We want to add a three-seat sofa bed with a bedding box to the range. It's for people in small flats who sit on it every day and put two guests, or themselves, to bed on it at night. It lives in a heated room with its back to a wall. Nobody wants to drag it out each evening, so it may stand at most 80 mm off the wall, open or shut. Shut, keep it within 2.6 m wide and 1.05 m deep, with the seat 37 to 47 cm high. The bed has to take ordinary 140 x 200 cm sheets. If there's a join in it, allow a 10 mm step and a 20 mm gap at most.

Plan for three sitters of 110 kg, each leaning back with 300 N at 65 cm above the floor, and for two sleepers of 110 kg anywhere on the bed. One adult opens and shuts it alone with no more than 150 N, about 4,000 times in its life. The box should give 180 mm of clear depth and hold 15 kg of duvets and pillows. Without loose cushions, keep it under 130 kg, because two people carry it upstairs.

We'll make about 1,500 a year, and I'd like the factory cost at or below €350. We're upholsterers with a wood shop and some sheet-metal work. There's no money for sheet-metal press dies or moulds, and two people put each sofa together without a hoist.

# The design

## A 1.4 m bed from a sofa that stays by the wall

The loads are 3,300 N on the seat, 900 N of leaning at 650 mm height, 1,100 N for each sleeper, and 150 N of bedding. The bed is 2 m long, so sleepers lie along the sofa, between the arms. The other 1.4 m must come from the seat and something else.

| Way to open | At the brief's limits | Verdict |
|---|---|---|
| Backrest drops flat behind the seat | A 765 mm seat leaves about 635 mm to lie behind it; the wall allows 80 | Out |
| Folded mattress inside the seat | A 470 mm seat, less 25 for feet and 180 for bedding, leaves 265; three 80 mm layers take 240 | No room for frame and seat |
| Seat slides out level on the box | 330 N x 0.4 friction = 132 N, and its cloth drags over the rim 4,000 times | Too near 150 N |
| Seat swings up and out, backrest folds into the gap | Needs a linkage and springs | Chosen |

The bed is the 650 mm backrest, a 9 mm gap and the 765 mm seat: 1,424 mm. The folded backrest reaches 501 mm ahead of the shut seat's rear edge, so the seat travels 510.

## Bringing a 330 N seat out by hand

At each end, two links of 301 mm between pivots form a parallelogram with a plate on the box and a bracket under the seat. They swing 116°, and the seat stays level while it rises 141 mm and comes down again. It must rise before it can go back, so it needs no latch.

I estimate the moving weight at 330 N. Without help, the first pull along the path is 330 x cos 32° = 280 N, which is too much. One tension spring at each end is stretched 112 mm on the stops. At 3.29 N/mm it pulls 368 N, and the pair lifts 2 x 368 x 100/262 = 281 N. About 50 N still holds the seat down. The pull peaks near 53° of link angle, at (330 - 227) x cos 53° = 62 N plus friction.

A 25 x 2 tube welded between the front links keeps the ends in step when someone lifts one corner. Leaving it out would free the box, but then the 2 m seat frame would have to do that job. It sits on tails of the links, 32 mm below their pivots; above them it would swing up to 125 mm and leave only 285 - 25 - 125 = 135 under a cross rail. The tails pass 5 mm over the floor, between short battens in the corners. All four links are alike, so the rear pair has tails too.

The links' eyes are reamed to 10 mm and turn on 9.9 mm rivet shoulders against nylon washers. The upper rivet heads pass the end walls by 9.4 mm. The seat has 8 mm to the arms' cloth and 5 to their piping, so the arms stop a sideways push first.

## Turning the backrest into half a bed

Three hinges run along the rear rim. The pin lies 8 mm in front of the backrest and 8 mm below the rim, so after 90° the front face lies exactly on the rim. The rear face is then the sleeping surface, 441 mm high against the seat's 444. On the way, the lower edge swings 57 mm behind the arms; the sofa stands 65 mm off the wall.

Upright, the backrest's weight lies behind the pin and presses its lower edge on three stop blocks, centred 117 mm below the pin. Leaning 900 N pulls on the hinges with 900 x 490/117 = 3.8 kN. I therefore use 4 mm leaves of S355 with three M8 bolts each. The tee nuts sit behind the wood, so the pull seats them.

## Carrying sitters and sleepers

- **Seat frame:** 30 mm pine, halved and glued, under 6 mm plywood. If one 40 x 30 crossbar takes a whole sitter over the 638 mm between the walls, it sees 1,100 x 638/4/6,000 = 29 MPa.
- **Seat out:** its rear part lies on the box, and a padded apron across its front stands on two feet.
- **Backrest down:** a 9 mm hinge board and a bearing strip lie on three cross rails, 60 x 25. One rail taking a sleeper alone sees 1,100 x 568/4/6,250 = 25 MPa, so the rails must be free of knots. The end rails clear the springs by 10 mm.
- **Box floor:** 3 mm board. In plain bending over the full 638 mm it would sag 5 x 0.000119 x 638⁴/(384 x 3,000 x 2.25) = 38 mm under the bedding, so five bearers cross beneath it, 330 apart.

## Pieces, materials and processes at 1,500 a year

Even €15,000 of press dies would add €10 to each sofa in the first year, so the steel is laser cut and bent. The cost aim also decides for Bonnell spring units over pocketed springs.

| Pieces | Material | Process | What it asks |
|---|---|---|---|
| Box walls, floor | MDF, white paint | Router; some holes in a jig | Stock thicknesses, round inside corners |
| Decks, hinge board, bearing strip, apron board, arm cheeks | Plywood | Router | Stock thicknesses |
| Backrest and arm skins | MDF, 3 mm | Router | Flat outlines |
| Rails, bars, ribs, posts, battens, bearers, apron blocks, arm boards | Pine | Sawn, laps routed, jig drilled | Few sections, grain lengthwise |
| Feet, stop blocks | Beech | Sawn, jig drilled; feet painted | Sunk screw heads |
| Plates, brackets | S355 | Laser, bent, powder coated | One 3 mm sheet |
| Links, tube | S235 | Laser and crank, or sawn; front links welded to tube; coated | Reamed eyes |
| Pivot rivets | C10C, zinc | Cold headed | Shoulder longer than the link is thick |
| Assist springs | Spring steel | Wound open, set within 5% | No initial tension |
| Borders, apron foam | Bonded foam, 120 kg/m³ | Band knife | Straight bevels |
| Other foam | 28 kg/m³ | Band knife, steel-rule die or laser | Even thickness |
| Felt, arm card | Felt, card | Laser | Flat blanks |
| Covers, linings | Velvet, black cloth | Cut flat; covers sewn | Hems on wood |

Bought: spring units, loose-pin hinges with S355 leaves and clips, screws, bolts, tee nuts, washers, dowels, glides, piping, nails and staples.

## Building the box round the lift

1. Join links, tube, plates and brackets into one lift, and bolt the end walls to it.
2. Lay out the floor with the lower battens and front posts, and set the lift on it. Build the rest of the box round it: long walls, other posts, cross rails, bearers, feet, stop blocks and fixed hinge leaves.
3. Pad and cover the backrest. Lay it on the rails, slide in the pins and clip them.
4. Bolt on the arms from inside the box.
5. Bolt the finished seat to the brackets, then hook in the springs with the links upright, where they are shortest. Each still pulls 51 x 3.29 = 168 N there, so use a spring puller.

Nothing needs a hoist: two people share the seat's estimated 330 N.

## Check against the brief

The model doesn't yet have the catches and end screens required below before release.

- **Shut size:** met, 2,302 x 936 mm over the piping; 2,600 x 1,050 allowed.
- **Wall gap:** met, 65 mm of the 80.
- **Seat height:** met, 444 mm, between 370 and 470.
- **Bed:** met, 1,424 x 2,000 mm for sheets of 1,400 x 2,000; gap 9 mm (limit 20), step 3 mm, about 5 with pivot play (limit 10).
- **Hand force:** met by sums for seat and backrest, against 150 N. The seat needs 62 N plus friction. The backrest, at an estimated 28 kg centred 160 mm ahead of the pin, needs 44 N·m / 0.494 m = 89 N. The pull that frees the catches isn't shown; it must be worked out with them.
- **Three sitters:** to be tested; the sum above gives 29 MPa in a crossbar that works alone. C24 pine is rated at 24, so before release either the deck's share of the load must be worked out or the crossbars widened.
- **Leaning:** to be tested. I estimate 183 MPa in a hinge leaf, and 219 if the same 900 N comes from two neighbouring places. S235 would yield at 235, so that case would have almost no margin. The leaves are therefore S355, for 355/219 = 1.6, which may raise the hinges' price.
- **Two sleepers anywhere:** missed along the rear edge. The bed overhangs the hinge pins by 156 mm and only weight holds it down. With nobody further in, about 44/0.156 = 280 N at the very edge tips it. To keep the bed's width and the sofa's place by the wall, self-locking catches must hold the backrest's free edge down to the cross rails before release. One strap in the gap must free them all, and open they must lie flush, for the shut seat rests on those rails and sitters lean on that edge. The catches' shape and the strap's run have still to be worked out. They and the rails' dowels must be tested with both sleepers at the rear edge. Further in, both over one rail would double its 25 MPa; how far the other rails help is still to be calculated.
- **Bedding depth:** met between the lifts, 184 mm at the least against 180. The box is 257 mm deep, 232 under the cross rails. In a band about 110 to 190 mm behind the front wall, bedding lies over the tube. The pivots are 80 above the floor, so the tube's top keeps under 80 - 32 x sin 32° + 12.5 = 76 and leaves 285 - 25 - 76 = 184 under a rail. A rim 25 mm lower would leave only 159. The linkage and springs take about 65 mm at each end. Bedding must stay clear of their sweep, but the model has nothing to keep it out; a screen at each end must be added.
- **15 kg of bedding:** met by sums; over its widest clear span the floor sags about 38 x (307/638)⁴ = 2 mm.
- **Mass:** about 113 kg estimated against 130; to be weighed.
- **4,000 openings:** to be tested.
- **€350:** not costed. Laser-cut steel, Bonnell units and few timber sections serve it; hinges in S355, the catches and the end screens add to it, and must be in the sum before release.

design.py (build123d, millimetres) builds the pieces and their assembly, and ends with product, the parts list, where each made piece names the folder of its shop programs. Its other words: bodies: what moves as one, the first standing still; joins: how the copies of a body hold; joints: a tree, each at 0 in the pose drawn; stops: copies that meet at the end of a range; loops: pins that close a linkage; springs: their two ends; order: each copy with the way it comes from, and how far; show: about six seconds of the product at work; carries: the load of its use; yearly: how many are made in a year; spec: the ratings, loads, sizes and flows of such a product. Part 1 of 2:

FILE: design.py
from math import atan2, degrees, hypot, radians, tan

from build123d import *

# The loose back cushions are left off

# Stock and holes
CLOTH = 1  # velvet and black lining; the wadding is counted in the foam
HEM, SEAM, SNIP = 20, 10, 3  # cover turned onto the frame; seam allowance, snipped free at the corners
FELT = 3
CLEAR, SINK, PILOT = 4.5, 8, 2.8  # 4 mm countersunk wood screw
BOX_CLEAR, BOX_SINK, BOX_PILOT = 5.5, 10, 3.2  # 5 mm countersunk wood screw
M6_CLEAR, M6_NUT_HOLE, M6_NUT_ROOM = 6.6, 8, 20  # M6 bolt and tee nut
M8_CLEAR, M8_NUT_HOLE, M8_NUT_ROOM = 9, 10, 24  # M8 bolt and tee nut
NUT_SUNK = 2  # a tee nut's flange in a wall
DOWEL_D, DOWEL_L, DOWEL_IN = 8, 30, 12  # DOWEL_IN: its length in a face
DOWEL_BORE = DOWEL_L - DOWEL_IN + 2
PIPING_D = 8

# Seat and backrest, each with x across it, y along it and z through it
BED_L = 2000
SEAT_W, SEAT_SPRINGS, SEAT_FOAM = 765, 85, 30
BACK_W, BACK_SPRINGS, BACK_FOAM = 650, 75, 25
BORDER, EDGE_R = 20, 12  # foam round the frame, and the cover's rounded edges
FRAME_T, LONG_RAIL_W, WIDE, NARROW = 30, 60, 75, 40  # pine frame, its rails and bars
DECK_T = 6
HINGE_BOARD_W, BOARD_T, SKIN_T = 240, 9, 3  # front of the backrest
COIL_D, COIL_WAIST, COIL_WIRE, COIL_PITCH = 86, 44, 2.2, 105
INSET = CLOTH + BORDER
PAD_L, FRAME_L = BED_L - 2 * CLOTH, BED_L - 2 * INSET
SEAT_FRAME_W, BACK_FRAME_W = SEAT_W - 2 * INSET, BACK_W - 2 * INSET
FRONT_FOAM_W, COIL_ROWS = BACK_FRAME_W - HINGE_BOARD_W - LONG_RAIL_W, FRAME_L // COIL_PITCH
BAR_Y = (FRAME_L - WIDE) / 2
BAR_YS = [k * BAR_Y / 3 for k in range(-3, 4)]
HINGE_YS = BAR_YS[::3]
SEAT_DECK_Z = CLOTH + FRAME_T
SEAT_FOAM_Z = SEAT_DECK_Z + DECK_T + 2 * FELT + SEAT_SPRINGS
SEAT_T = SEAT_FOAM_Z + SEAT_FOAM + CLOTH
BACK_FRAME_Z = CLOTH + BOARD_T + SKIN_T
BACK_DECK_Z = BACK_FRAME_Z + FRAME_T
BACK_FOAM_Z = BACK_DECK_Z + DECK_T + 2 * FELT + BACK_SPRINGS
BACK_T = BACK_FOAM_Z + BACK_FOAM + CLOTH
BACK_Z = 121  # lower edge of the upright backrest
LINING_X, LINING_W = INSET + HEM, 160  # black strip along the hinges
TRAVEL = 510
SEAT_X = BACK_T + 1 + TRAVEL

# Heavy bolt-on flap hinge with a loose pin and clip
HINGE_L, LEAF_W, HINGE_T, KNUCKLE, KNUCKLE_GAP = 80, 75, 4, 16, 1
END_KNUCKLE_L = 23  # two on the fixed leaf; the moving leaf has one, which is longer
MID_KNUCKLE_L = HINGE_L - 2 * (END_KNUCKLE_L + KNUCKLE_GAP)
HINGE_PIN, PIN_BORE, PIN_HEAD, PIN_TIP = 8, 8.2, (12, 3), 6
CLIP_D, CLIP_GROOVE, CLIP_T = 12, 6, 0.7  # DIN 6799 6
HINGE_HOLES = [(19, -13), (19, 13), (55, 0)]  # from the pin, and along it

# Bedding box
RIM = 285
FOOT_W, FOOT_H, FOOT_SUNK = 45, 25, 1
FLOOR_T, WALL_T = 3, 18
BOX_X, BOX_W, BOX_L = BACK_T + KNUCKLE, 674, 2016
WALL_Z = FOOT_H + FLOOR_T
WALL_H, IN_X, IN_W, IN_Y = RIM - WALL_Z, BOX_X + WALL_T, BOX_W - 2 * WALL_T, BOX_L / 2 - WALL_T
BEARER_W, BEARER_T, BEARER_YS = 45, 18, range(-660, 661, 330)  # under the floor
RAIL_W, RAIL_T, RAIL_YS = 60, 25, (-885, 0, 885)  # free of knots
POST, POST_W, POST_L = 35, 50, 190
POST_Z = RIM - RAIL_T - POST_L
BATTEN, CORNER_W = 25, 40
CORNER_Z = WALL_Z + BATTEN
NOTCH_W, NOTCH_Z, FRONT_POST_TOP = 93, 150, 135  # the links pass over the front posts and through the front wall
POST_SCREW_ZS, REAR_SCREW_ZS, FRONT_SCREW_ZS = (95, 130, 165), (85, 165, 197, 229), (72, 103)
SCREW_STAGGER = 14  # screws of the end wall pass those of the long walls
BATTEN_L = 100  # short battens in the corners; the links' tails and the tube swing between them
BATTEN_SCREW_XS = (BATTEN_L / 2, IN_W - BATTEN_L / 2)
FOOT_INSET = 14  # the feet reach under the walls
STOP_L, STOP_W, STOP_Z, STOP_SCREW = 80, 30, 160, 22  # blocks that hold the backrest upright
HINGE_X, HINGE_Z = BACK_T + KNUCKLE / 2, RIM - KNUCKLE / 2
HINGE_BOLTS = [(y + dy, HINGE_Z - down) for y in HINGE_YS for down, dy in HINGE_HOLES]
BACK_BOLTS = [(z - BACK_Z - INSET, y) for y, z in HINGE_BOLTS]  # on the backrest's frame

# Lift linkage: a parallelogram at each end of the box; a tube between the front links keeps both in step
PIVOT_X, PIVOT_Z, PIVOT_GAP, RISE = 505, 80, 175, 160  # rear pivot of the plate
LINK_L, LINK_W, LINK_T = hypot(TRAVEL / 2, RISE), 30, 4
LINK_ANGLE = degrees(atan2(RISE, TRAVEL / 2))
SWING = 180 - 2 * LINK_ANGLE
LIFT_X, LIFT_Z = PIVOT_X + TRAVEL / 2, PIVOT_Z + RISE  # rear pivot of the seat bracket
CRANK, CRANK_XS = 7, (52, 77)  # the upper rivets pass the end walls with more room than the seat has between the arms
TUBE_D, TUBE_WALL, TUBE_X, VENT_D = 25, 2, -32, 5  # on the links' tails, below the bedding
STEEL_T, BEND_R = 3, 6
BEND = BEND_R + STEEL_T
PLATE_BOLTS = [(-70, 65), (-15, 95), (PIVOT_GAP / 2, 95), (200, 65)]
PLATE_END, PLATE_TOP, PLATE_HUMP, PLATE_LUG = 26, 117, (-50, -20), 20
EYE_X, PLATE_EYE, BRACKET_EYE = PIVOT_GAP / 2, 50, -50  # holes for the spring's hooks, from the rear pivots
TAB_W, TAB_IN = 50, 43  # their tabs, and how far these stand off the wall
EYE_D, EYE_EDGE, EYE_NECK, EYE_SHOULDER = 6, 12, 26, 10
EYE_STEP = 10  # the inner hole of each tab takes a tenth off the springs' lift, for a light seat
BRACKET_EDGE, BRACKET_BOLT_XS, FLANGE_EDGE = 15, (10, 165), 12
WASHER_D, WASHER_HOLE, WASHER_T = 30, 10.5, 2.5  # wide nylon washer M10
PIVOT_D, PIVOT_PLAY, END_PLAY = 10, 0.1, 0.6  # the links' eyes are reamed and greased
RIVET_D, RIVET_TAIL, RIVET_HOLE = PIVOT_D - PIVOT_PLAY, 7, 7.3
RIVET_HEAD, RIVET_LEAD, RIVET_SET, RIVET_ROOM = (16, 2.5), 1.5, (10.5, 2), 14
SHOULDER = LINK_T + WASHER_T + END_PLAY
# The springs are wound open, so they have no initial tension; on the stops they lift 280 N of the seat's 330 N
SPRING_D, SPRING_WIRE, SPRING_COILS, SPRING_FREE = 40, 4, 17, 148
HOOK_PLAY = (EYE_D - SPRING_WIRE) / 2
LINK_IN = STEEL_T + WASHER_T  # from the end wall to a link's lower end
WEB_IN = LINK_IN + CRANK + LINK_T + WASHER_T  # and to the bracket
TUBE_L = 2 * (IN_Y - LINK_IN - LINK_T)
FLANGE_BOLT = IN_Y - WEB_IN - BAR_Y

# Apron: the seat's front leg, across its whole width
APRON_X, APRON_L, APRON_TOP, APRON_FOOT = SEAT_X + 695, BED_L - 2 * PIPING_D, 64, 52
APRON_BOARD_T, APRON_BOLT_YS = 9, (-860, -780, -700, -160, 160, 700, 780, 860)  # most bolts stand near the feet
APRON_MID = (POST + APRON_BOARD_T) / 2  # line of its bolts
APRON_H, APRON_CORE_L = RIM - FOOT_H - 2 * CLOTH, APRON_L - 2 * CLOTH
APRON_FOOT_X, APRON_FOOT_Y = 23, 967
APRON_BOLT_X = APRON_X + CLOTH + APRON_MID - SEAT_X - INSET  # on the seat frame
BRACKET_BOLTS = [LIFT_X + x - SEAT_X - INSET for x in BRACKET_BOLT_XS]
SEAT_BOLTS = [(x, y) for y in (-BAR_Y, BAR_Y) for x in BRACKET_BOLTS]
APRON_BOLTS = [(APRON_BOLT_X, y) for y in APRON_BOLT_YS]

# Arms, with x along, y up and z through the arm
ARM_L, ARM_H, ARM_T, ARM_Z = 930, 580, 140, 11
ARM_RADII = (20, 20, 48, 28)  # lower rear, lower front, upper front, upper rear
ARM_FOAM, CARD_T, CHEEK_T, ARM_SKIN_T, SPACER_T, ARM_HEM = 10, 2, 12, 3, 18, 36
PIPING_IN = 1  # from the cloth's face to the middle of the cord
SEAM_IN = PIPING_IN + PIPING_D / 2
CHEEK_IN, CHEEK_R = CLOTH + ARM_FOAM + CARD_T, 25  # the lower corners clear the piping
SPACER_W = ARM_T - 2 * CLOTH - ARM_FOAM - CHEEK_T - ARM_SKIN_T
ARM_TOP_L, ARM_BOTTOM_L, ARM_MITRES = 899, 890, (40, 60)  # the top board's mitred ends back the round corners
ARM_UPRIGHT_L = ARM_H - CHEEK_IN - CLOTH - 2 * SPACER_T
ARM_BOLTS = [(265, 200), (600, 215), (770, 85)]
GLIDE_D, GLIDE_H, GLIDE_X = 30, ARM_Z + CLOTH, 370
SPACERS = {  # length, middle and angle of the boards between the cheeks; the uprights stand on the bottom and carry the top
    "top": (ARM_TOP_L, (CHEEK_IN + ARM_TOP_L / 2, ARM_H - CHEEK_IN - SPACER_T / 2), 0),
    "bottom": (ARM_BOTTOM_L, (ARM_L / 2, CLOTH + SPACER_T / 2), 0),
    "rear": (ARM_UPRIGHT_L, (CHEEK_IN + SPACER_T / 2, CLOTH + SPACER_T + ARM_UPRIGHT_L / 2), -90),
    "front": (ARM_UPRIGHT_L, (CHEEK_IN + ARM_TOP_L - SPACER_T / 2, CLOTH + SPACER_T + ARM_UPRIGHT_L / 2), 90),
}
ARM_DOWELS = [Pos(*at) * Rot(0, 0, turn) * Pos(way * length / 3, 0) for length, at, turn in SPACERS.values() for way in (-1, 1)]

CORNER = (Align.MIN, Align.MIN, Align.MIN)
EDGE = (Align.MIN, Align.CENTER, Align.MIN)
BASE = (Align.CENTER, Align.CENTER, Align.MIN)
TOP = (Align.CENTER, Align.CENTER, Align.MAX)
UNDER = Rot(180, 0, 0)


def block(w, length, t, align=EDGE):
    with BuildPart() as part:
        Box(w, length, t, align=align)
    return part.part


def drill(places, d, depth=None, sink=None):
    """Holes in the piece being built, down the z of each place."""
    with Locations(*places):
        if sink:
            CounterSinkHole(d / 2, sink / 2, depth, counter_sink_angle=90)
        elif depth:
            Cylinder(d / 2, depth, align=TOP, mode=Mode.SUBTRACT)
        else:
            Hole(d / 2)


def handed(part, side):
    """The piece for the far end (1), or its mirror image for the near end (-1)."""
    return part if side > 0 else mirror(part, Plane.XY)



def make_floor():
    with BuildPart() as floor:
        Box(BOX_W, BOX_L, FLOOR_T, align=EDGE)
        drill([(x - BOX_X, y, FLOOR_T) for x, y in BOX_FEET + BEARER_SCREWS], CLEAR)
    return floor.part


def make_floor_bearer():
    with BuildPart() as bearer:
        Box(BOX_W, BEARER_W, BEARER_T, align=EDGE)
        drill([Pos(x - BOX_X, 0) * UNDER for x in WALL_XS], CLEAR, sink=SINK)
    return bearer.part


def wall_screws(corner_zs, corner_y):
    posts = [(y, z) for y in RAIL_YS for z in POST_SCREW_ZS]
    return posts + [(y, z) for y in (-corner_y, corner_y) for z in corner_zs]


BOX_FEET = [(x, side * (IN_Y - BATTEN / 2)) for side in (-1, 1) for x in (IN_X + FOOT_INSET, IN_X + IN_W - FOOT_INSET)]
WALL_XS = (BOX_X + WALL_T / 2, BOX_X + BOX_W - WALL_T / 2)  # middle of the long walls
BEARER_SCREWS = [(x, y) for x in WALL_XS for y in BEARER_YS]
BEARER_PILOTS = [Pos(y, 0, WALL_T / 2) * Rot(90, 0, 0) for y in BEARER_YS]
REAR_SCREWS = wall_screws(REAR_SCREW_ZS, IN_Y - BATTEN / 2)
FRONT_SCREWS = wall_screws(FRONT_SCREW_ZS, IN_Y - CORNER_W / 2)
STOP_SCREWS = [(y + dy, STOP_Z) for y in HINGE_YS for dy in (-STOP_SCREW, STOP_SCREW)]
END_SCREWS = [(IN_X + CORNER_W / 2, z + SCREW_STAGGER) for z in REAR_SCREW_ZS]
END_SCREWS += [(IN_X + IN_W - BATTEN / 2, z + SCREW_STAGGER) for z in FRONT_SCREW_ZS]
END_SCREWS += [(IN_X + x, WALL_Z + BATTEN / 2) for x in BATTEN_SCREW_XS]
WALL_BOLTS = [(PIVOT_X + x, PIVOT_Z + z) for x, z in PLATE_BOLTS]


def on_wall(points, x0=0):
    return [(x - x0, z - WALL_Z, WALL_T) for x, z in points]


def make_rear_wall():
    with BuildPart() as wall:
        Box(BOX_L, WALL_H, WALL_T, align=(Align.CENTER, Align.MIN, Align.MIN))
        drill(on_wall(REAR_SCREWS), BOX_CLEAR, sink=BOX_SINK)
        drill(on_wall(STOP_SCREWS), PILOT, 14.5)
        drill(on_wall(HINGE_BOLTS), M8_NUT_HOLE)
        drill([Pos(y, z - WALL_Z) * UNDER for y, z in HINGE_BOLTS], M8_NUT_ROOM, NUT_SUNK)
        drill(BEARER_PILOTS, PILOT, 25)
    return wall.part


def make_front_wall():
    with BuildPart() as wall:
        with BuildSketch() as outline:
            Rectangle(BOX_L, WALL_H, align=(Align.CENTER, Align.MIN))
            with Locations((-BOX_L / 2, WALL_H), (BOX_L / 2, WALL_H)):
                RectangleRounded(2 * NOTCH_W, 2 * (RIM - NOTCH_Z), 8, mode=Mode.SUBTRACT)
        extrude(amount=WALL_T)
        drill(on_wall(FRONT_SCREWS), BOX_CLEAR, sink=BOX_SINK)
        drill(BEARER_PILOTS, PILOT, 25)
    return wall.part


def make_end_wall(side):
    with BuildPart() as wall:
        Box(IN_W, WALL_H, WALL_T, align=CORNER)
        drill(on_wall(END_SCREWS, IN_X), BOX_CLEAR, sink=BOX_SINK)
        drill(on_wall(ARM_BOLTS, IN_X), M8_CLEAR)
        drill(on_wall(WALL_BOLTS, IN_X), M6_NUT_HOLE)
        drill(on_wall(WALL_BOLTS, IN_X), M6_NUT_ROOM, NUT_SUNK)
        drill(on_wall([(PIVOT_X, PIVOT_Z), (PIVOT_X + PIVOT_GAP, PIVOT_Z)], IN_X), RIVET_ROOM)
    return handed(wall.part, -side)


def make_cross_rail():
    with BuildPart() as rail:
        Box(IN_W, RAIL_W, RAIL_T, align=EDGE)
        drill([Pos(x, 0, 0) * UNDER for x in (POST / 2, IN_W - POST / 2)], DOWEL_D, DOWEL_IN + 1)
    return rail.part


def make_rail_post():
    with BuildPart() as post:
        Box(POST, POST_W, POST_L, align=EDGE)
        drill([Pos(0, 0, z - POST_Z) * Rot(0, -90, 0) for z in POST_SCREW_ZS], BOX_PILOT, 28)
        drill([(POST / 2, 0, POST_L)], DOWEL_D, DOWEL_BORE)
    return post.part


def make_corner_post(top, screw_zs, wide, thin):
    """Its face x = 0 takes the screws of one wall; through pilots take those of the other from either side."""
    with BuildPart() as post:
        Box(CORNER_W, BATTEN, top - CORNER_Z, align=EDGE)
        drill([Pos(0, 0, z + wide - CORNER_Z) * Rot(0, -90, 0) for z in screw_zs], BOX_PILOT, 28)
        drill([Pos(CORNER_W / 2, -BATTEN / 2, z + thin - CORNER_Z) * Rot(90, 0, 0) for z in screw_zs], BOX_PILOT)
    return post.part


def make_rear_post():
    return make_corner_post(RIM, REAR_SCREW_ZS, 0, SCREW_STAGGER)


def make_front_post():
    return make_corner_post(FRONT_POST_TOP, FRONT_SCREW_ZS, SCREW_STAGGER, 0)


def make_lower_batten():
    with BuildPart() as batten:
        Box(BATTEN_L, BATTEN, BATTEN, align=EDGE)
        drill([Pos(x, 0, 0) * UNDER for x in (FOOT_INSET, BATTEN_L - FOOT_INSET)], PILOT, 19)  # one for the foot: it fits any corner
        drill([Pos(BATTEN_L / 2, -BATTEN / 2, BATTEN / 2) * Rot(90, 0, 0)], BOX_PILOT, 22.5)
    return batten.part


def make_foot():
    with BuildPart() as foot:
        Box(FOOT_W, FOOT_W, FOOT_H, align=BASE)
        drill([UNDER], CLEAR, sink=SINK + 2 * FOOT_SUNK)
    return foot.part


def make_stop_block():
    with BuildPart() as stop:
        Box(STOP_L, STOP_W, KNUCKLE, align=BASE)
        drill([(x, 0, KNUCKLE) for x in (-STOP_SCREW, STOP_SCREW)], CLEAR, sink=SINK)
    return stop.part


# ---- Lift linkage

def bent(middle_line, x, width):
    """A strip of the sheet from x on, bent along a line in y and z."""
    with BuildPart() as strip:
        with BuildSketch(Plane.YZ.offset(x)):
            with BuildLine():
                FilletPolyline(*middle_line, radius=BEND_R + STEEL_T / 2)
            trace(line_width=STEEL_T)
        extrude(amount=width, dir=(1, 0, 0))
    return strip.part


def eye():
    """End of a spring tab, about its outer hole."""
    w = TAB_W / 2
    with BuildSketch() as end:
        Polygon((-w, -EYE_NECK), (w, -EYE_NECK), (w, -EYE_STEP - EYE_SHOULDER), (EYE_SHOULDER, EYE_EDGE), (-EYE_SHOULDER, EYE_EDGE),
                (-w, -EYE_STEP - EYE_SHOULDER), align=None)
        fillet(end.vertices().group_by(Axis.Y)[-1], 8)
        with Locations((0, 0), (0, -EYE_STEP)):
            Circle(EYE_D / 2, mode=Mode.SUBTRACT)
    return end.sketch


def spring_tab(eye_y, way, z):
    """Leaves the sheet downward, runs across to z, and ends up (1) or down (-1) at the eye."""
    leg, mid = eye_y - way * (EYE_NECK + BEND - STEEL_T / 2), STEEL_T / 2
    with BuildPart() as tab:
        add(bent([(leg + BEND, mid), (leg, mid), (leg, z + mid), (leg + way * BEND, z + mid)], EYE_X - TAB_W / 2, TAB_W))
        extrude(Pos(EYE_X, eye_y, z) * Rot(0, 0, 180 * (way < 0)) * eye(), STEEL_T, dir=(0, 0, 1))
    return tab.part


PLATE_ROOT, BRACKET_ROOT = PLATE_EYE - EYE_NECK, BRACKET_EYE + EYE_NECK + 2 * BEND - STEEL_T  # where the tabs begin to bend


def lower_edge(lug, root):
    """Under both pivots, and up to each side of the tab between them."""
    tab, relief = EYE_X - TAB_W / 2, root + STEEL_T
    half = [(-lug, -lug), (lug, -lug), (tab - BEND, relief), (tab, relief), (tab, root)]
    return half + [(PIVOT_GAP - x, y) for x, y in reversed(half)]


def plate_outline():
    (rear, level), (front, _), half = PLATE_BOLTS[0], PLATE_BOLTS[-1], PLATE_END / 2
    foot, crest = PLATE_HUMP
    with BuildSketch() as outline:
        Polygon((rear - half, level - half), (-PLATE_LUG / 2, level - half), *lower_edge(PLATE_LUG, PLATE_ROOT), (front + half, level + half),
                (PIVOT_GAP - crest, PLATE_TOP), (crest, PLATE_TOP), (foot, level + half), (rear - half, level + half), align=None)
        fillet(outline.vertices().group_by(Axis.Y)[-1], 25)
        fillet([v for v in outline.vertices() if v.Y < 0 or level - half <= v.Y <= level + half], 6)
        with Locations(*PLATE_BOLTS):
            Circle(M6_CLEAR / 2, mode=Mode.SUBTRACT)
        with Locations((0, 0), (PIVOT_GAP, 0)):
            Circle(RIVET_HOLE / 2, mode=Mode.SUBTRACT)
    return outline.sketch


def make_base_plate(side):
    with BuildPart() as plate:
        extrude(plate_outline(), STEEL_T, dir=(0, 0, 1))
        add(spring_tab(PLATE_EYE, 1, TAB_IN))
    return handed(plate.part, side)


def make_swing_link():
    mid = LINK_T / 2
    with BuildPart() as link:
        with BuildSketch(Plane.XZ):
            with BuildLine():
                FilletPolyline((TUBE_X - LINK_W, mid), (CRANK_XS[0], mid), (CRANK_XS[1], mid + CRANK), (LINK_L + LINK_W, mid + CRANK), radius=BEND_R + mid)
            trace(line_width=LINK_T)
        extrude(amount=LINK_W, both=True)
        with BuildSketch():
            SlotCenterPoint(((LINK_L + TUBE_X) / 2, 0), (TUBE_X, 0), LINK_W)
        extrude(amount=2 * (CRANK + LINK_T), both=True, mode=Mode.INTERSECT)
        drill([(0, 0), (LINK_L, 0)], PIVOT_D)
        drill([(TUBE_X, 0)], VENT_D)
    return link.part


def make_torsion_tube():
    with BuildPart() as tube:
        Cylinder(TUBE_D / 2, TUBE_L)
        Hole(TUBE_D / 2 - TUBE_WALL)
    return tube.part


BRACKET_TOP = RIM - LIFT_Z

BRACKET_BEND = BRACKET_TOP - BEND
BRACKET_L = PIVOT_GAP + 2 * BRACKET_EDGE


def bracket_web():
    with BuildSketch() as web:
        Polygon(*lower_edge(BRACKET_EDGE, BRACKET_ROOT), (PIVOT_GAP + BRACKET_EDGE, BRACKET_BEND), (-BRACKET_EDGE, BRACKET_BEND), align=None)
        fillet(web.vertices().group_by(Axis.Y)[0], 10)
        with Locations((0, 0), (PIVOT_GAP, 0)):
            Circle(RIVET_HOLE / 2, mode=Mode.SUBTRACT)
    return web.sketch

def make_seat_bracket(side):
    top, mid = BRACKET_TOP - STEEL_T / 2, STEEL_T / 2
    with BuildPart() as bracket:
        extrude(bracket_web(), STEEL_T, dir=(0, 0, 1))
        add(bent([(top - BEND, mid), (top, mid), (top, FLANGE_BOLT + FLANGE_EDGE)], -BRACKET_EDGE, BRACKET_L))
        add(spring_tab(BRACKET_EYE, -1, TAB_IN - WEB_IN))
        drill([Pos(x, BRACKET_TOP, FLANGE_BOLT) * Rot(-90, 0, 0) for x in BRACKET_BOLT_XS], M6_NUT_HOLE, STEEL_T)  # play to set the seat by
    return handed(bracket.part, side)


def make_pivot_rivet(set_over=True):
    """Shoulder rivet; its shoulder seats on z = 0."""
    with BuildPart() as rivet:
        Cylinder(RIVET_D / 2, SHOULDER, align=BASE)
        with Locations((0, 0, SHOULDER)):
            Cylinder(RIVET_HEAD[0] / 2, RIVET_HEAD[1], align=BASE)
        chamfer(rivet.edges().sort_by(Axis.Z)[-1], RIVET_LEAD)
        spare = RIVET_SET[1] * (RIVET_SET[0] / RIVET_TAIL) ** 2
        Cylinder(RIVET_TAIL / 2, STEEL_T + (0 if set_over else spare), align=TOP)
        if set_over:
            with Locations((0, 0, -STEEL_T)):
                Cylinder(RIVET_SET[0] / 2, RIVET_SET[1], align=TOP)
    return rivet.part


def spring_ends(side):
    y = side * (IN_Y - TAB_IN - STEEL_T / 2)
    return Vector(PIVOT_X + EYE_X, y, PIVOT_Z + PLATE_EYE), Vector(LIFT_X + EYE_X, y, LIFT_Z + BRACKET_EYE)


def spring_place(side):
    fixed, moving = spring_ends(side)
    way = (moving - fixed).normalized()
    return Plane(fixed + way * HOOK_PLAY, x_dir=(0, side, 0), z_dir=way).location


SPRING_L = (spring_ends(1)[1] - spring_ends(1)[0]).length - 2 * HOOK_PLAY


def make_assist_spring():  # tension spring; its coils are a plain tube, and its hooks end at the middle of their wire
    r = (SPRING_D - SPRING_WIRE) / 2
    with BuildPart() as spring:
        with Locations(Pos(0, 0, r) * Rot(90, 0, 0)):
            Torus(r, SPRING_WIRE / 2)
        with Locations((0, 0, r)):
            Box(SPRING_D, SPRING_D, SPRING_D, align=EDGE, mode=Mode.SUBTRACT)
        split(bisect_by=Plane.XY)
        with BuildSketch(Plane.XY.offset(1.5 * r)):
            Circle(SPRING_D / 2)
            Circle(SPRING_D / 2 - SPRING_WIRE, mode=Mode.SUBTRACT)
        extrude(amount=SPRING_L / 2 - 1.5 * r)
        mirror(about=Plane.XY.offset(SPRING_L / 2))
    return spring.part


# ---- Frames of seat and backrest: rails and bars are halved together

def make_long_rail(wide_ys, nut_ys=()):
    with BuildPart() as rail:
        Box(LONG_RAIL_W, FRAME_L, FRAME_T, align=EDGE)
        for y in BAR_YS:
            with Locations((0, y, FRAME_T / 2)):
                Box(LONG_RAIL_W, WIDE if y in wide_ys else NARROW, FRAME_T, align=EDGE, mode=Mode.SUBTRACT)
        for y in nut_ys:
            drill([(APRON_BOLT_X - SEAT_FRAME_W + LONG_RAIL_W, y, FRAME_T)], M8_NUT_HOLE)
    return rail.part


def make_bar(length, width):
    with BuildPart() as bar:
        Box(length, width, FRAME_T, align=EDGE)
        with Locations((0, 0), (length - LONG_RAIL_W, 0)):
            Box(LONG_RAIL_W, width, FRAME_T / 2, align=EDGE, mode=Mode.SUBTRACT)
    return bar.part


def make_seat_rear_rail():
    return make_long_rail((-BAR_Y, BAR_Y))


def make_seat_front_rail():
    return make_long_rail((-BAR_Y, BAR_Y), APRON_BOLT_YS)


def make_seat_crossbar():
    return make_bar(SEAT_FRAME_W, NARROW)


def make_seat_end_bar():
    with BuildPart() as bar:
        add(make_bar(SEAT_FRAME_W, WIDE))
        drill([(x, 0, FRAME_T) for x in BRACKET_BOLTS], M6_NUT_HOLE)
    return bar.part


def make_backrest_rail():
    return make_long_rail(HINGE_YS)


def make_backrest_rib():
    return make_bar(BACK_FRAME_W, NARROW)


def make_hinge_rib():
    with BuildPart() as rib:
        add(make_bar(BACK_FRAME_W, WIDE))
        drill([(x, y) for x, y in BACK_BOLTS if abs(y) < WIDE], M8_NUT_HOLE)
    return rib.part


def make_seat_deck():
    with BuildPart() as deck:
        Box(SEAT_FRAME_W, FRAME_L, DECK_T, align=EDGE)
        drill(SEAT_BOLTS, M6_NUT_ROOM)
        drill(APRON_BOLTS, M8_NUT_ROOM)
    return deck.part


def backrest_board(width, t, hole):
    with BuildPart() as board:
        Box(width, FRAME_L, t, align=EDGE)
        drill(BACK_BOLTS, hole)
    return board.part


def make_backrest_deck():
    return backrest_board(BACK_FRAME_W, DECK_T, M8_NUT_ROOM)


def make_backrest_skin():
    return backrest_board(BACK_FRAME_W, SKIN_T, M8_NUT_HOLE)


def make_hinge_board():
    return backrest_board(HINGE_BOARD_W, BOARD_T, M8_NUT_HOLE)


def make_bearing_strip():
    """Along the backrest's top rail; in the bed it lies on the three cross rails."""
    return block(LONG_RAIL_W, FRAME_L, BOARD_T)


# ---- Upholstery of seat and backrest

def make_spring_unit(width, height):
    """Rows of Bonnell coils, laced between border wires; each coil is a plain hourglass."""
    across, half = width // COIL_PITCH, height / 2 - COIL_WIRE
    with BuildPart() as coil:
        for wire, mode in ((0, Mode.ADD), (COIL_WIRE, Mode.SUBTRACT)):
            with BuildSketch(Plane.XY.offset(COIL_WIRE)):
                RegularPolygon(COIL_D / 2 - wire, 6, major_radius=False)
            extrude(amount=half, taper=degrees(atan2(COIL_D - COIL_WAIST, 2 * half)), mode=mode)
        mirror(about=Plane.XY.offset(height / 2))
    with BuildPart() as row:
        with BuildSketch(Plane.XY, Plane.XY.offset(height - COIL_WIRE)):
            Rectangle(width, FRAME_L / COIL_ROWS)
            Rectangle(width - 2 * COIL_WIRE, COIL_PITCH * 2, mode=Mode.SUBTRACT)
            with GridLocations(0, COIL_D - COIL_WIRE, 1, 2):
                Rectangle(width, 2 * COIL_WIRE)
        extrude(amount=COIL_WIRE)
        with GridLocations(width / across, 0, across, 1):
            add(coil.part)
    with BuildPart() as unit:
        with Locations((width / 2, 0)), GridLocations(0, FRAME_L / COIL_ROWS, 1, COIL_ROWS):
            add(row.part)
    return unit.part


def make_seat_felt():
    return block(SEAT_FRAME_W, FRAME_L, FELT)


def make_backrest_felt():
    return block(BACK_FRAME_W, FRAME_L, FELT)


def border(height, length, bevels):
    """Foam strip with z outward; the knife bevels one or both long edges, and the cover rounds them."""
    with BuildPart() as foam:
        Box(height - 2 * CLOTH, length, BORDER, align=EDGE)
        chamfer(foam.edges().group_by(Axis.Z)[-1].filter_by(Axis.Y).sort_by(Axis.X)[-bevels:], EDGE_R)
    return foam.part


def make_seat_foam():
    return block(SEAT_FRAME_W, FRAME_L, SEAT_FOAM)


def make_seat_long_border():
    return border(SEAT_T, PAD_L - 2 * EDGE_R, 1)


def make_seat_end_border():
    return border(SEAT_T, SEAT_FRAME_W, 1)


def make_backrest_foam():
    return block(BACK_FRAME_W, FRAME_L, BACK_FOAM)


def make_backrest_front_foam():
    return block(FRONT_FOAM_W, FRAME_L, BOARD_T)


def make_backrest_long_border():
    return border(BACK_T, PAD_L, 2)


def make_backrest_end_border():
    return block(BACK_FRAME_W, BORDER, BACK_T - 2 * CLOTH)


def straights(outline):
    """Middle and length of each long side of a panel, the lowest first; y points into the panel."""
    found = []
    for edge in outline.edges().filter_by(GeomType.LINE).filter_by(lambda e: e.length > 100).sort_by(Axis.Y):
        way = (edge % 0) * (edge % 0).cross(outline.face().center() - edge.center()).Z
        found.append((Plane(edge.center(), x_dir=way, z_dir=(0, 0, 1)).location, edge.length))
    return found


def flap(length, angle, run):
    with BuildPart() as cloth:
        with BuildSketch(Plane.YZ):
            with BuildLine():
                fold = JernArc((2 * CLOTH, CLOTH / 2), (-1, 0), 1.5 * CLOTH, -angle)
                Line(fold @ 1, fold @ 1 + (fold % 1) * run)
            trace(line_width=CLOTH)
        extrude(amount=length / 2 - 2 * SNIP, both=True)
    return cloth.part


def turn_in(sides, angle):
    """Folds a flap up from each side (place, length, run) of the cloth being built."""
    for place, length, run in sides:
        with Locations(place):
            Box(length - 2 * SNIP, 4 * CLOTH, CLOTH, align=BASE, mode=Mode.SUBTRACT)
            add(flap(length, angle, run))


def sewn_panel(face, sides):
    with BuildPart() as panel:
        extrude(face, CLOTH, dir=(0, 0, 1))
        turn_in(sides, 90)
    return panel.part


def cover(pad, opening):
    """One cloth with four sewn corners, drawn over a pad and turned in up to the opening. The corner seams are left off"""
    with BuildPart() as cloth:
        add(pad)
        offset(amount=CLOTH, kind=Kind.ARC)
        add(pad, mode=Mode.SUBTRACT)
        add(opening, mode=Mode.SUBTRACT)
    return cloth.part


def seat_pad():
    with BuildPart() as pad:
        with Locations((CLOTH, 0, CLOTH)):
            Box(SEAT_W - 2 * CLOTH, PAD_L, SEAT_T - 2 * CLOTH, align=EDGE)
        fillet(pad.edges().filter_by(Axis.Z) + pad.edges().group_by(Axis.Z)[-1], EDGE_R)
    return pad.part


def seat_opening():
    with BuildPart() as opening:
        with Locations((INSET + HEM, 0)):
            Box(SEAT_FRAME_W - 2 * HEM, FRAME_L - 2 * HEM, CLOTH, align=EDGE)
    return opening.part


def make_seat_cover():
    return cover(seat_pad(), seat_opening())


def make_dust_cloth():
    with BuildPart() as cloth:
        add(seat_opening())
        drill([(INSET + x, y) for x, y in SEAT_BOLTS + APRON_BOLTS], M8_CLEAR)
    return cloth.part


def backrest_section(inset):
    with BuildSketch() as section:
        with Locations((BACK_W / 2, BACK_T / 2)):
            RectangleRounded(BACK_W - 2 * inset, BACK_T - 2 * inset, EDGE_R + CLOTH - inset)
    return section.sketch


def make_backrest_cover():
    """One width of velvet, wrapped round; both its long edges are stapled to the hinge board."""
    with BuildPart() as cloth:
        with BuildSketch(Plane.XZ):
            add(backrest_section(0))
            add(backrest_section(CLOTH), mode=Mode.SUBTRACT)
            with Locations((LINING_X + LINING_W / 2, 0)):
                Rectangle(LINING_W, 4 * CLOTH, mode=Mode.SUBTRACT)
        extrude(amount=BED_L / 2, both=True)
    return cloth.part


def backrest_end():
    """Face and seam flaps of an end panel; the wrap laps them."""
    face = backrest_section(CLOTH)
    return face, [(*side, SEAM) for side in straights(face)]


def make_backrest_end_panel():
    return sewn_panel(*backrest_end())


def make_backrest_lining():
    with BuildPart() as lining:
        with Locations((LINING_X, 0)):
            Box(LINING_W, BED_L, CLOTH, align=EDGE)
        drill([(INSET + x, y) for x, y in BACK_BOLTS], M8_NUT_HOLE)
    return lining.part


# ---- Apron, with its origin at the lower rear edge of its frame

def apron_section(back):
    """From back to the sloping face of the foam."""
    return [(back, 0), (APRON_FOOT - 2 * CLOTH, 0), (APRON_TOP - 2 * CLOTH, APRON_H), (back, APRON_H)]


def apron_prism(back):
    with BuildPart() as prism:
        with BuildSketch(Plane.XZ):
            Polygon(*apron_section(back), align=None)
        extrude(amount=APRON_CORE_L / 2, both=True)
    return prism.part


def make_apron_foam():
    return apron_prism(POST + APRON_BOARD_T)


def make_apron_board():
    with BuildPart() as board:
        Box(APRON_H, APRON_CORE_L, APRON_BOARD_T, align=EDGE)
        drill([(z, y, APRON_BOARD_T) for y, z in APRON_SCREWS], CLEAR, sink=SINK)
    return board.part


APRON_SCREW_YS = (-900, -300, 300, 900)
APRON_SCREWS = [(y, z) for y in APRON_SCREW_YS for z in (POST / 2, APRON_H - POST / 2)]


def make_apron_batten(top):
    with BuildPart() as batten:
        Box(POST, APRON_CORE_L, POST, align=EDGE)
        drill([Pos(POST, y, POST / 2) * Rot(0, 90, 0) for y in APRON_SCREW_YS], PILOT, 17)
        if top:
            drill([(APRON_MID, y, POST) for y in APRON_BOLT_YS], M8_CLEAR)
        else:
            drill([Pos(APRON_FOOT_X, y, 0) * UNDER for y in (-APRON_FOOT_Y, APRON_FOOT_Y)], PILOT, 21)
    return batten.part


def make_apron_block():
    return block(POST, POST, APRON_H - 2 * POST)


def apron_opening():
    """The open back, and the holes for bolts and foot screws."""
    with BuildPart() as opening:
        with Locations((-CLOTH, 0, HEM)):
            Box(CLOTH, APRON_CORE_L - 2 * HEM, APRON_H - 2 * HEM, align=EDGE)
        with Locations(*[(APRON_MID, y, APRON_H) for y in APRON_BOLT_YS], *[(APRON_FOOT_X, y, -CLOTH) for y in (-APRON_FOOT_Y, APRON_FOOT_Y)]):
            Cylinder(M8_NUT_HOLE / 2, CLOTH, align=BASE)
    return opening.part


def make_apron_cover():
    return cover(apron_prism(0), apron_opening())


def cord(path):  # the piping's tape, which is caught in the seam, is left off
    with BuildPart() as piping:
        with BuildSketch(Plane(path @ 0, z_dir=path % 0)):
            Circle(PIPING_D / 2)
        sweep(path=path)
    return piping.part


def make_apron_piping():
    x, y = APRON_TOP - CLOTH + PIPING_D / 2, (APRON_L + PIPING_D) / 2
    with BuildLine() as seam:
        FilletPolyline((-CLOTH, -y), (x, -y), (x, y), (-CLOTH, y), radius=CLOTH + PIPING_D / 2)
    return cord(seam.wire())


# ---- Arms

def arm_outline(inset, bottom=None):
    """The arm's side, drawn in all round; a board reaches down to the height bottom."""
    x1, y1, y0 = ARM_L - inset, ARM_H - inset, bottom or inset
    corners = [(inset, y0), (x1, y0), (x1, y1), (inset, y1)]
    with BuildSketch() as outline:
        Polygon(*corners, align=None)
        for corner, radius in zip(corners, ARM_RADII):
            fillet(outline.vertices().sort_by_distance(corner)[0], CHEEK_R if corner[1] == bottom else radius - inset)
    return outline.sketch


def arm_band(inset, t, width, gap=None, foot=None):
    """A strip round the arm's edge: open by gap underneath, or ending at the height foot."""
    with BuildPart() as band:
        with BuildSketch():
            add(arm_outline(inset))
            add(arm_outline(inset + t), mode=Mode.SUBTRACT)
            with Locations((ARM_L / 2, 0)):
                Rectangle(gap or ARM_L, 2 * (foot or CHEEK_IN), mode=Mode.SUBTRACT)
        extrude(amount=width)
    return band.part


def arm_side(t):
    with BuildPart() as side:
        extrude(arm_outline(CHEEK_IN, 2 * CLOTH), t)
    return side.part


ARM_HOLES = [(x, z - ARM_Z) for x, z in ARM_BOLTS]
ARM_OPEN = ARM_L - 2 * ARM_HEM


def make_arm_cheek():
    with BuildPart() as cheek:
        add(arm_side(CHEEK_T))
        drill(ARM_HOLES, M8_NUT_HOLE)
        drill(ARM_DOWELS, DOWEL_D)
    return cheek.part


def make_arm_skin():
    return arm_side(ARM_SKIN_T)


def make_arm_side_foam():
    return arm_side(ARM_FOAM)


def make_arm_spacer(length, glides=()):
    with BuildPart() as spacer:
        Box(length, SPACER_T, SPACER_W)
        drill([Pos(way * length / 3, 0, -SPACER_W / 2) * UNDER for way in (-1, 1)], DOWEL_D, DOWEL_BORE)
        for x in glides:
            drill([Pos(x, -SPACER_T / 2, 0) * Rot(90, 0, 0)], PILOT, 15)
    return spacer.part


def make_arm_top():  # dowel holes in both edges: it fits either arm
    x, y, (rear, front) = ARM_TOP_L / 2, SPACER_T / 2, (SPACER_T * tan(radians(mitre)) for mitre in ARM_MITRES)
    with BuildPart() as board:
        with BuildSketch():
            Polygon((-x, -y), (x, -y), (x - front, y), (rear - x, y), align=None)
        extrude(amount=SPACER_W / 2, both=True)
        drill([edge * Pos(way * ARM_TOP_L / 3, 0, SPACER_W / 2) for edge in (Pos(), UNDER) for way in (-1, 1)], DOWEL_D, DOWEL_BORE)
    return board.part


def make_arm_bottom():
    return make_arm_spacer(ARM_BOTTOM_L, (-GLIDE_X, GLIDE_X))


def make_arm_upright():
    return make_arm_spacer(ARM_UPRIGHT_L)


BOXING_W = ARM_T - 2 * SEAM_IN
CARD_W = CHEEK_T + SPACER_W + ARM_SKIN_T


def make_arm_card():
    return arm_band(CLOTH + ARM_FOAM, CARD_T, CARD_W, foot=ARM_RADII[0])


def make_arm_edge_foam():
    return arm_band(CLOTH, ARM_FOAM, BOXING_W, foot=ARM_RADII[0])


def make_arm_boxing():
    """Its seam allowances are folded back under it."""
    selvedges = (Rot(-90, 0, 0) * Rot(0, 0, 180), Pos(0, 0, BOXING_W) * Rot(-90, 0, 0))
    with BuildPart() as boxing:
        add(arm_band(0, CLOTH, BOXING_W, gap=ARM_OPEN))
        turn_in([(place * edge, length, SEAM / 2) for place, length in straights(arm_outline(0))[1:] for edge in selvedges], 180)
    return boxing.part


def arm_panel_face(holes):
    """Face and flaps of a side of the arm's cover: a hem under the arm, and three seam allowances."""
    with BuildSketch() as face:
        add(arm_outline(SEAM_IN))
        with Locations((ARM_L / 2, 0)):
            Rectangle(ARM_OPEN, 2 * SEAM_IN, align=(Align.CENTER, Align.MIN))
        if holes:
            with Locations(*ARM_HOLES):
                Circle(M8_NUT_HOLE / 2, mode=Mode.SUBTRACT)
    return face.sketch, [(*side, run) for side, run in zip(straights(face.sketch), (ARM_HEM - 2 * CLOTH, SEAM, SEAM, SEAM))]


def make_arm_panel(way, holes):
    """Its flaps turn toward z = way."""
    return handed(sewn_panel(*arm_panel_face(holes)), way)


def make_arm_piping():
    edges = arm_outline(PIPING_IN).edges()
    return cord(Wire(edges.sort_by(Axis.Y)[1:]))


# ---- Standard parts

def make_wood_screw(d, length):
    with BuildPart() as screw:
        with BuildSketch(Plane.XZ):
            Polygon((0, 0), (0, -length), (0.15, -length), (d / 2, 1.2 * d - length), (d / 2, -d / 2), (d, 0), align=None)
        revolve(axis=Axis.Z)
    return screw.part


def make_bolt(d, length, head, high, key):
    with BuildPart() as bolt:
        Cylinder(head / 2, high, align=BASE)
        chamfer(bolt.edges().sort_by(Axis.Z)[-1], 0.6 * high)
        Cylinder(d / 2, length, align=TOP)
        with BuildSketch(Plane.XY.offset(high)):
            RegularPolygon(key / 2, 6, major_radius=False)
        extrude(amount=-0.6 * high, mode=Mode.SUBTRACT)
    return bolt.part


def make_tee_nut(d, high, flange, t, barrel):  # driven into the wood; its four prongs are left off
    with BuildPart() as nut:
        Cylinder(flange / 2, t, align=BASE)
        Cylinder(barrel / 2, high - t, align=TOP)
        Hole(d / 2)
    return nut.part


def make_washer():
    with BuildPart() as washer:
        Cylinder(WASHER_D / 2, WASHER_T, align=BASE)
        Hole(WASHER_HOLE / 2)
    return washer.part


def make_dowel():
    with BuildPart() as dowel:
        with BuildSketch():
            Circle(DOWEL_D / 2)
            with PolarLocations(DOWEL_D / 2, 16, 180 / 16):
                Circle(0.4, mode=Mode.SUBTRACT)  # glue flutes
        extrude(amount=DOWEL_L / 2, both=True)
        with BuildPart(mode=Mode.INTERSECT):
            Cylinder(DOWEL_D / 2 + 1, DOWEL_L)
            chamfer(edges().filter_by(GeomType.CIRCLE), 2)
    return dowel.part


def make_staple(leg):  # series 80
    with BuildPart() as staple:
        with Locations((0, 0, 0.65)):
            Box(12.8, 0.95, leg, align=TOP)
        Box(11.5, 0.95, leg, align=TOP, mode=Mode.SUBTRACT)
    return staple.part


def make_nail():  # 1.6 x 30, flat head
    with BuildPart() as nail:
        Cylinder(1.9, 0.7, align=BASE)
        Cylinder(0.8, 29.3, align=TOP)
    return nail.part


def make_glide():
    with BuildPart() as glide:
        Cylinder(GLIDE_D / 2, GLIDE_H, align=BASE)
        drill([UNDER], CLEAR, sink=SINK + 2 * FOOT_SUNK)
    return glide.part

def hinge_leaf(side, knuckles, length):
    """Lies on z = 0, with the knuckles (0, or -1 and 1) along y."""
    with BuildPart() as leaf:
        with Locations((side * (LEAF_W + KNUCKLE / 2 + KNUCKLE_GAP) / 2, 0)):
            Box(LEAF_W - KNUCKLE / 2 - KNUCKLE_GAP, HINGE_L, HINGE_T, align=BASE)
        for y in (k * (HINGE_L - length) / 2 for k in knuckles):
            with Locations((side * KNUCKLE / 2, y)):
                Box(KNUCKLE, length, HINGE_T, align=BASE)
            with Locations((0, y, KNUCKLE / 2)):
                Cylinder(KNUCKLE / 2, length, rotation=(90, 0, 0))
        drill([Pos(0, 0, KNUCKLE / 2) * Rot(90, 0, 0)], PIN_BORE)
        drill([(side * x, y) for x, y in HINGE_HOLES], M8_CLEAR)
    return leaf.part

def make_hinge_fixed_leaf():
    return hinge_leaf(-1, (-1, 1), END_KNUCKLE_L)


def make_hinge_moving_leaf():
    return hinge_leaf(1, (0,), MID_KNUCKLE_L)


CLIP_Z = -HINGE_L - KNUCKLE_GAP  # under the pin's head


def make_hinge_pin():
    with BuildPart() as pin:
        Cylinder(PIN_HEAD[0] / 2, PIN_HEAD[1], align=BASE)
        Cylinder(HINGE_PIN / 2, HINGE_L + PIN_TIP, align=TOP)
        chamfer(pin.edges().sort_by(Axis.Z)[0], 1.5)
        with Locations((0, 0, CLIP_Z)):
            Cylinder(HINGE_PIN, CLIP_T + 0.05, align=BASE, mode=Mode.SUBTRACT)
            Cylinder(CLIP_GROOVE / 2, CLIP_T + 0.05, align=BASE)
    return pin.part


def make_pin_clip():
    with BuildPart() as clip:
        Cylinder(CLIP_D / 2, CLIP_T, align=BASE)
        Hole(CLIP_GROOVE / 2)
        Box(0.88 * CLIP_GROOVE, CLIP_D, CLIP_T, align=(Align.CENTER, Align.MIN, Align.MIN), mode=Mode.SUBTRACT)
    return clip.part


# ---- Places

SIDES = (-1, 1)  # near end, far end
REAR = Plane((IN_X, 0, WALL_Z), x_dir=(0, -1, 0), z_dir=(-1, 0, 0)).location
FRONT = Plane((IN_X + IN_W, 0, WALL_Z), x_dir=(0, 1, 0), z_dir=(1, 0, 0)).location
SEAT = Pos(SEAT_X, 0, RIM)
BACK = Pos(BACK_T, 0, BACK_Z) * Rot(0, -90, 0)
APRON = Pos(APRON_X + CLOTH, 0, FOOT_H + CLOTH)
UPRIGHT = Rot(90, 0, 0)
DOWEL_SET = Pos(0, 0, DOWEL_L / 2 - DOWEL_IN)


def upright(side, x, y, z, t=0):
    """For a piece of thickness t that stands across the sofa, from y outward at that end."""
    return Pos(x, side * (y + t / 2) + t / 2, z) * UPRIGHT


def facing(side, x, y, z):
    """For a fastener at that end, its head outward; with a negative side and y, its head inward."""
    return Pos(x, side * y, z) * Rot(-side * 90, 0, 0)


def in_arm(side, depth, t=0):
    return upright(side, 0, BOX_L / 2 + depth, ARM_Z, t)


def spacer_place(side, name):
    _, (x, y), turn = SPACERS[name]
    return facing(side, x, BOX_L / 2 + CLOTH + CHEEK_T + SPACER_W / 2, ARM_Z + y) * Rot(0, 0, turn if side < 0 else 180 - turn)


def pivot_places(side):
    """Two on the base plate, two on the seat bracket."""
    low = [facing(-side, PIVOT_X + gap, STEEL_T - IN_Y, PIVOT_Z) for gap in (0, PIVOT_GAP)]
    return low + [facing(side, LIFT_X + gap, IN_Y - WEB_IN, LIFT_Z) for gap in (0, PIVOT_GAP)]


def link_place(side, gap):
    return facing(-side, PIVOT_X + gap, LINK_IN - IN_Y, PIVOT_Z) * Rot(0, 0, side * LINK_ANGLE)


def round_seat(turn, reach):
    """For a border that stands so far from the seat's middle."""
    return SEAT * Pos(SEAT_W / 2, 0, CLOTH) * Rot(0, 0, turn) * Pos(-reach, 0) * Rot(0, -90, 0)


def unit_staples(width, z):
    """Over the lowest wires of a spring unit, through felt and deck into the long rails."""
    ys = [side * (row * FRAME_L / COIL_ROWS + (COIL_D - COIL_WIRE) / 2) for side in SIDES for row in (2.5, 6.5)]
    return [Pos(INSET + x, y, z + DECK_T + FELT + COIL_WIRE) * Rot(0, 0, 90) for x in (HEM, width - HEM) for y in ys]


def spread(count, length):
    return [length * (k / (count - 1) - 0.5) for k in range(count)]


# Staples and nails stand 30 to 50 apart in production; fewer are drawn
ALONG, ACROSS = UNDER * Rot(0, 0, 90), UNDER
# Dust cloth and lining meet the covers' edges on the wood, and one row of staples holds both
SEAT_STAPLES = [SEAT * Pos(x, y) * ACROSS for x in (INSET + HEM, SEAT_W - INSET - HEM) for y in spread(6, 1650)]
SEAT_STAPLES += [SEAT * Pos(x, side * (FRAME_L / 2 - HEM)) * ALONG for side in SIDES for x in (400, 600)]
BACK_STAPLES = [BACK * Pos(x, y) * ACROSS for x in (LINING_X, LINING_X + LINING_W) for y in spread(6, 1600)]
APRON_STAPLES = [APRON * Pos(-CLOTH, y, z) * Rot(0, -90, 0) * Rot(0, 0, 90) for z in (HEM / 2, APRON_H - HEM / 2) for y in spread(4, 1700)]
ARM_STAPLES = [Pos(ARM_L / 2 + x, side * (BOX_L / 2 + y), ARM_Z) * ACROSS for side in SIDES for y in (ARM_HEM - 8, ARM_T - ARM_HEM + 8) for x in spread(3, 640)]
DECK_NAILS = [(x, y) for x in (LONG_RAIL_W / 2, -LONG_RAIL_W / 2) for y in spread(4, 1500)]
FLOOR_STAPLES = [Pos(x, y, FOOT_H) * ALONG for x in WALL_XS for y in spread(6, 1700)]
FLOOR_STAPLES += [Pos(BOX_X + BOX_W / 2 + x, side * (IN_Y + WALL_T / 2), FOOT_H) * ACROSS for side in SIDES for x in spread(4, 450)]
PINS = [Pos(HINGE_X, y + HINGE_L / 2, HINGE_Z) * Rot(-90, 0, 0) for y in HINGE_YS]

if __name__ == "__main__":
    screw_25, screw_30, screw_45 = (make_wood_screw(4, length) for length in (25, 30, 45))
    box_screw, rear_screw = make_wood_screw(5, 40), make_wood_screw(5, 45)
    nut_6, nut_8 = make_tee_nut(6, 12, 19, 1.3, M6_NUT_HOLE), make_tee_nut(8, 11, 22, 1.5, M8_NUT_HOLE)
    plate_bolt, bracket_bolt = make_bolt(6, 20, 10.5, 3.3, 4), make_bolt(6, 35, 14.5, 2, 4)
    wall_bolt, arm_bolt, back_bolt, apron_bolt = (make_bolt(8, length, 19, 3.3, 5) for length in (20, 30, 50, 70))
    dowel, staple, long_staple, nail, washer, glide = make_dowel(), make_staple(10), make_staple(16), make_nail(), make_washer(), make_glide()
    foot, rail, post, stop, batten = make_foot(), make_cross_rail(), make_rail_post(), make_stop_block(), make_lower_batten()
    link, rivet, crossbar, rib = make_swing_link(), make_pivot_rivet(), make_seat_crossbar(), make_backrest_rib()
    pivots = [(side, gap) for side in SIDES for gap in (0, PIVOT_GAP)]
    feet = BOX_FEET + [(APRON_X + CLOTH + APRON_FOOT_X, side * APRON_FOOT_Y) for side in SIDES]
    glides = [(ARM_L / 2 + x, side * (BOX_L / 2 + CLOTH + CHEEK_T + SPACER_W / 2)) for side in SIDES for x in (-GLIDE_X, GLIDE_X)]
    assembly = Compound(children=[
        Pos(BOX_X, 0, FOOT_H) * make_floor(),  # Floor-1
        REAR * make_rear_wall(),  # Rear wall-1
        FRONT * make_front_wall(),  # Front wall-1
        upright(-1, IN_X, IN_Y, WALL_Z) * make_end_wall(-1),  # Left end wall-1
        upright(1, IN_X, IN_Y, WALL_Z) * make_end_wall(1),  # Right end wall-1
        *[Pos(x + BATTEN_L * (side > 0), side * (IN_Y - BATTEN / 2), WALL_Z) * Rot(0, 0, 180 * (side > 0)) * batten for side in SIDES for x in (IN_X, IN_X + IN_W - BATTEN_L)],  # Lower batten
        *[Pos(IN_X, side * (IN_Y - BATTEN / 2), CORNER_Z) * make_rear_post() for side in SIDES],  # Rear post
        *[Pos(IN_X + IN_W - BATTEN / 2, side * IN_Y, CORNER_Z) * Rot(0, 0, -side * 90) * make_front_post() for side in SIDES],  # Front post
        *[Pos(x, y, POST_Z) * Rot(0, 0, turn) * post for y in RAIL_YS for x, turn in ((IN_X, 0), (IN_X + IN_W, 180))],  # Rail post
        *[Pos(IN_X, y, RIM - RAIL_T) * rail for y in RAIL_YS],  # Cross rail
        *[Pos(x, y, RIM - RAIL_T) * UNDER * DOWEL_SET * dowel for y in RAIL_YS for x in (IN_X + POST / 2, IN_X + IN_W - POST / 2)],  # Rail dowel
        *[REAR * Pos(at) * rear_screw for at in on_wall(REAR_SCREWS)],  # Rear wall screw
        *[FRONT * Pos(at) * box_screw for at in on_wall(FRONT_SCREWS)],  # Front wall screw
        *[facing(side, x, BOX_L / 2, z) * box_screw for side in SIDES for x, z in END_SCREWS],  # End wall screw
        *[place * long_staple for place in FLOOR_STAPLES],  # Floor staple
        *[Pos(BOX_X, y, FOOT_H - BEARER_T) * make_floor_bearer() for y in BEARER_YS],  # Floor bearer
        *[Pos(*at, FOOT_H - BEARER_T) * UNDER * screw_45 for at in BEARER_SCREWS],  # Bearer screw
        *[Pos(at) * foot for at in feet],  # Foot
        *[Pos(*at, FOOT_SUNK) * UNDER * screw_45 for at in feet],  # Foot screw
        *[REAR * Pos(at) * stop for at in on_wall([(y, STOP_Z) for y in HINGE_YS])],  # Stop block
        *[REAR * Pos(at) * Pos(0, 0, KNUCKLE) * screw_30 for at in on_wall(STOP_SCREWS)],  # Stop screw
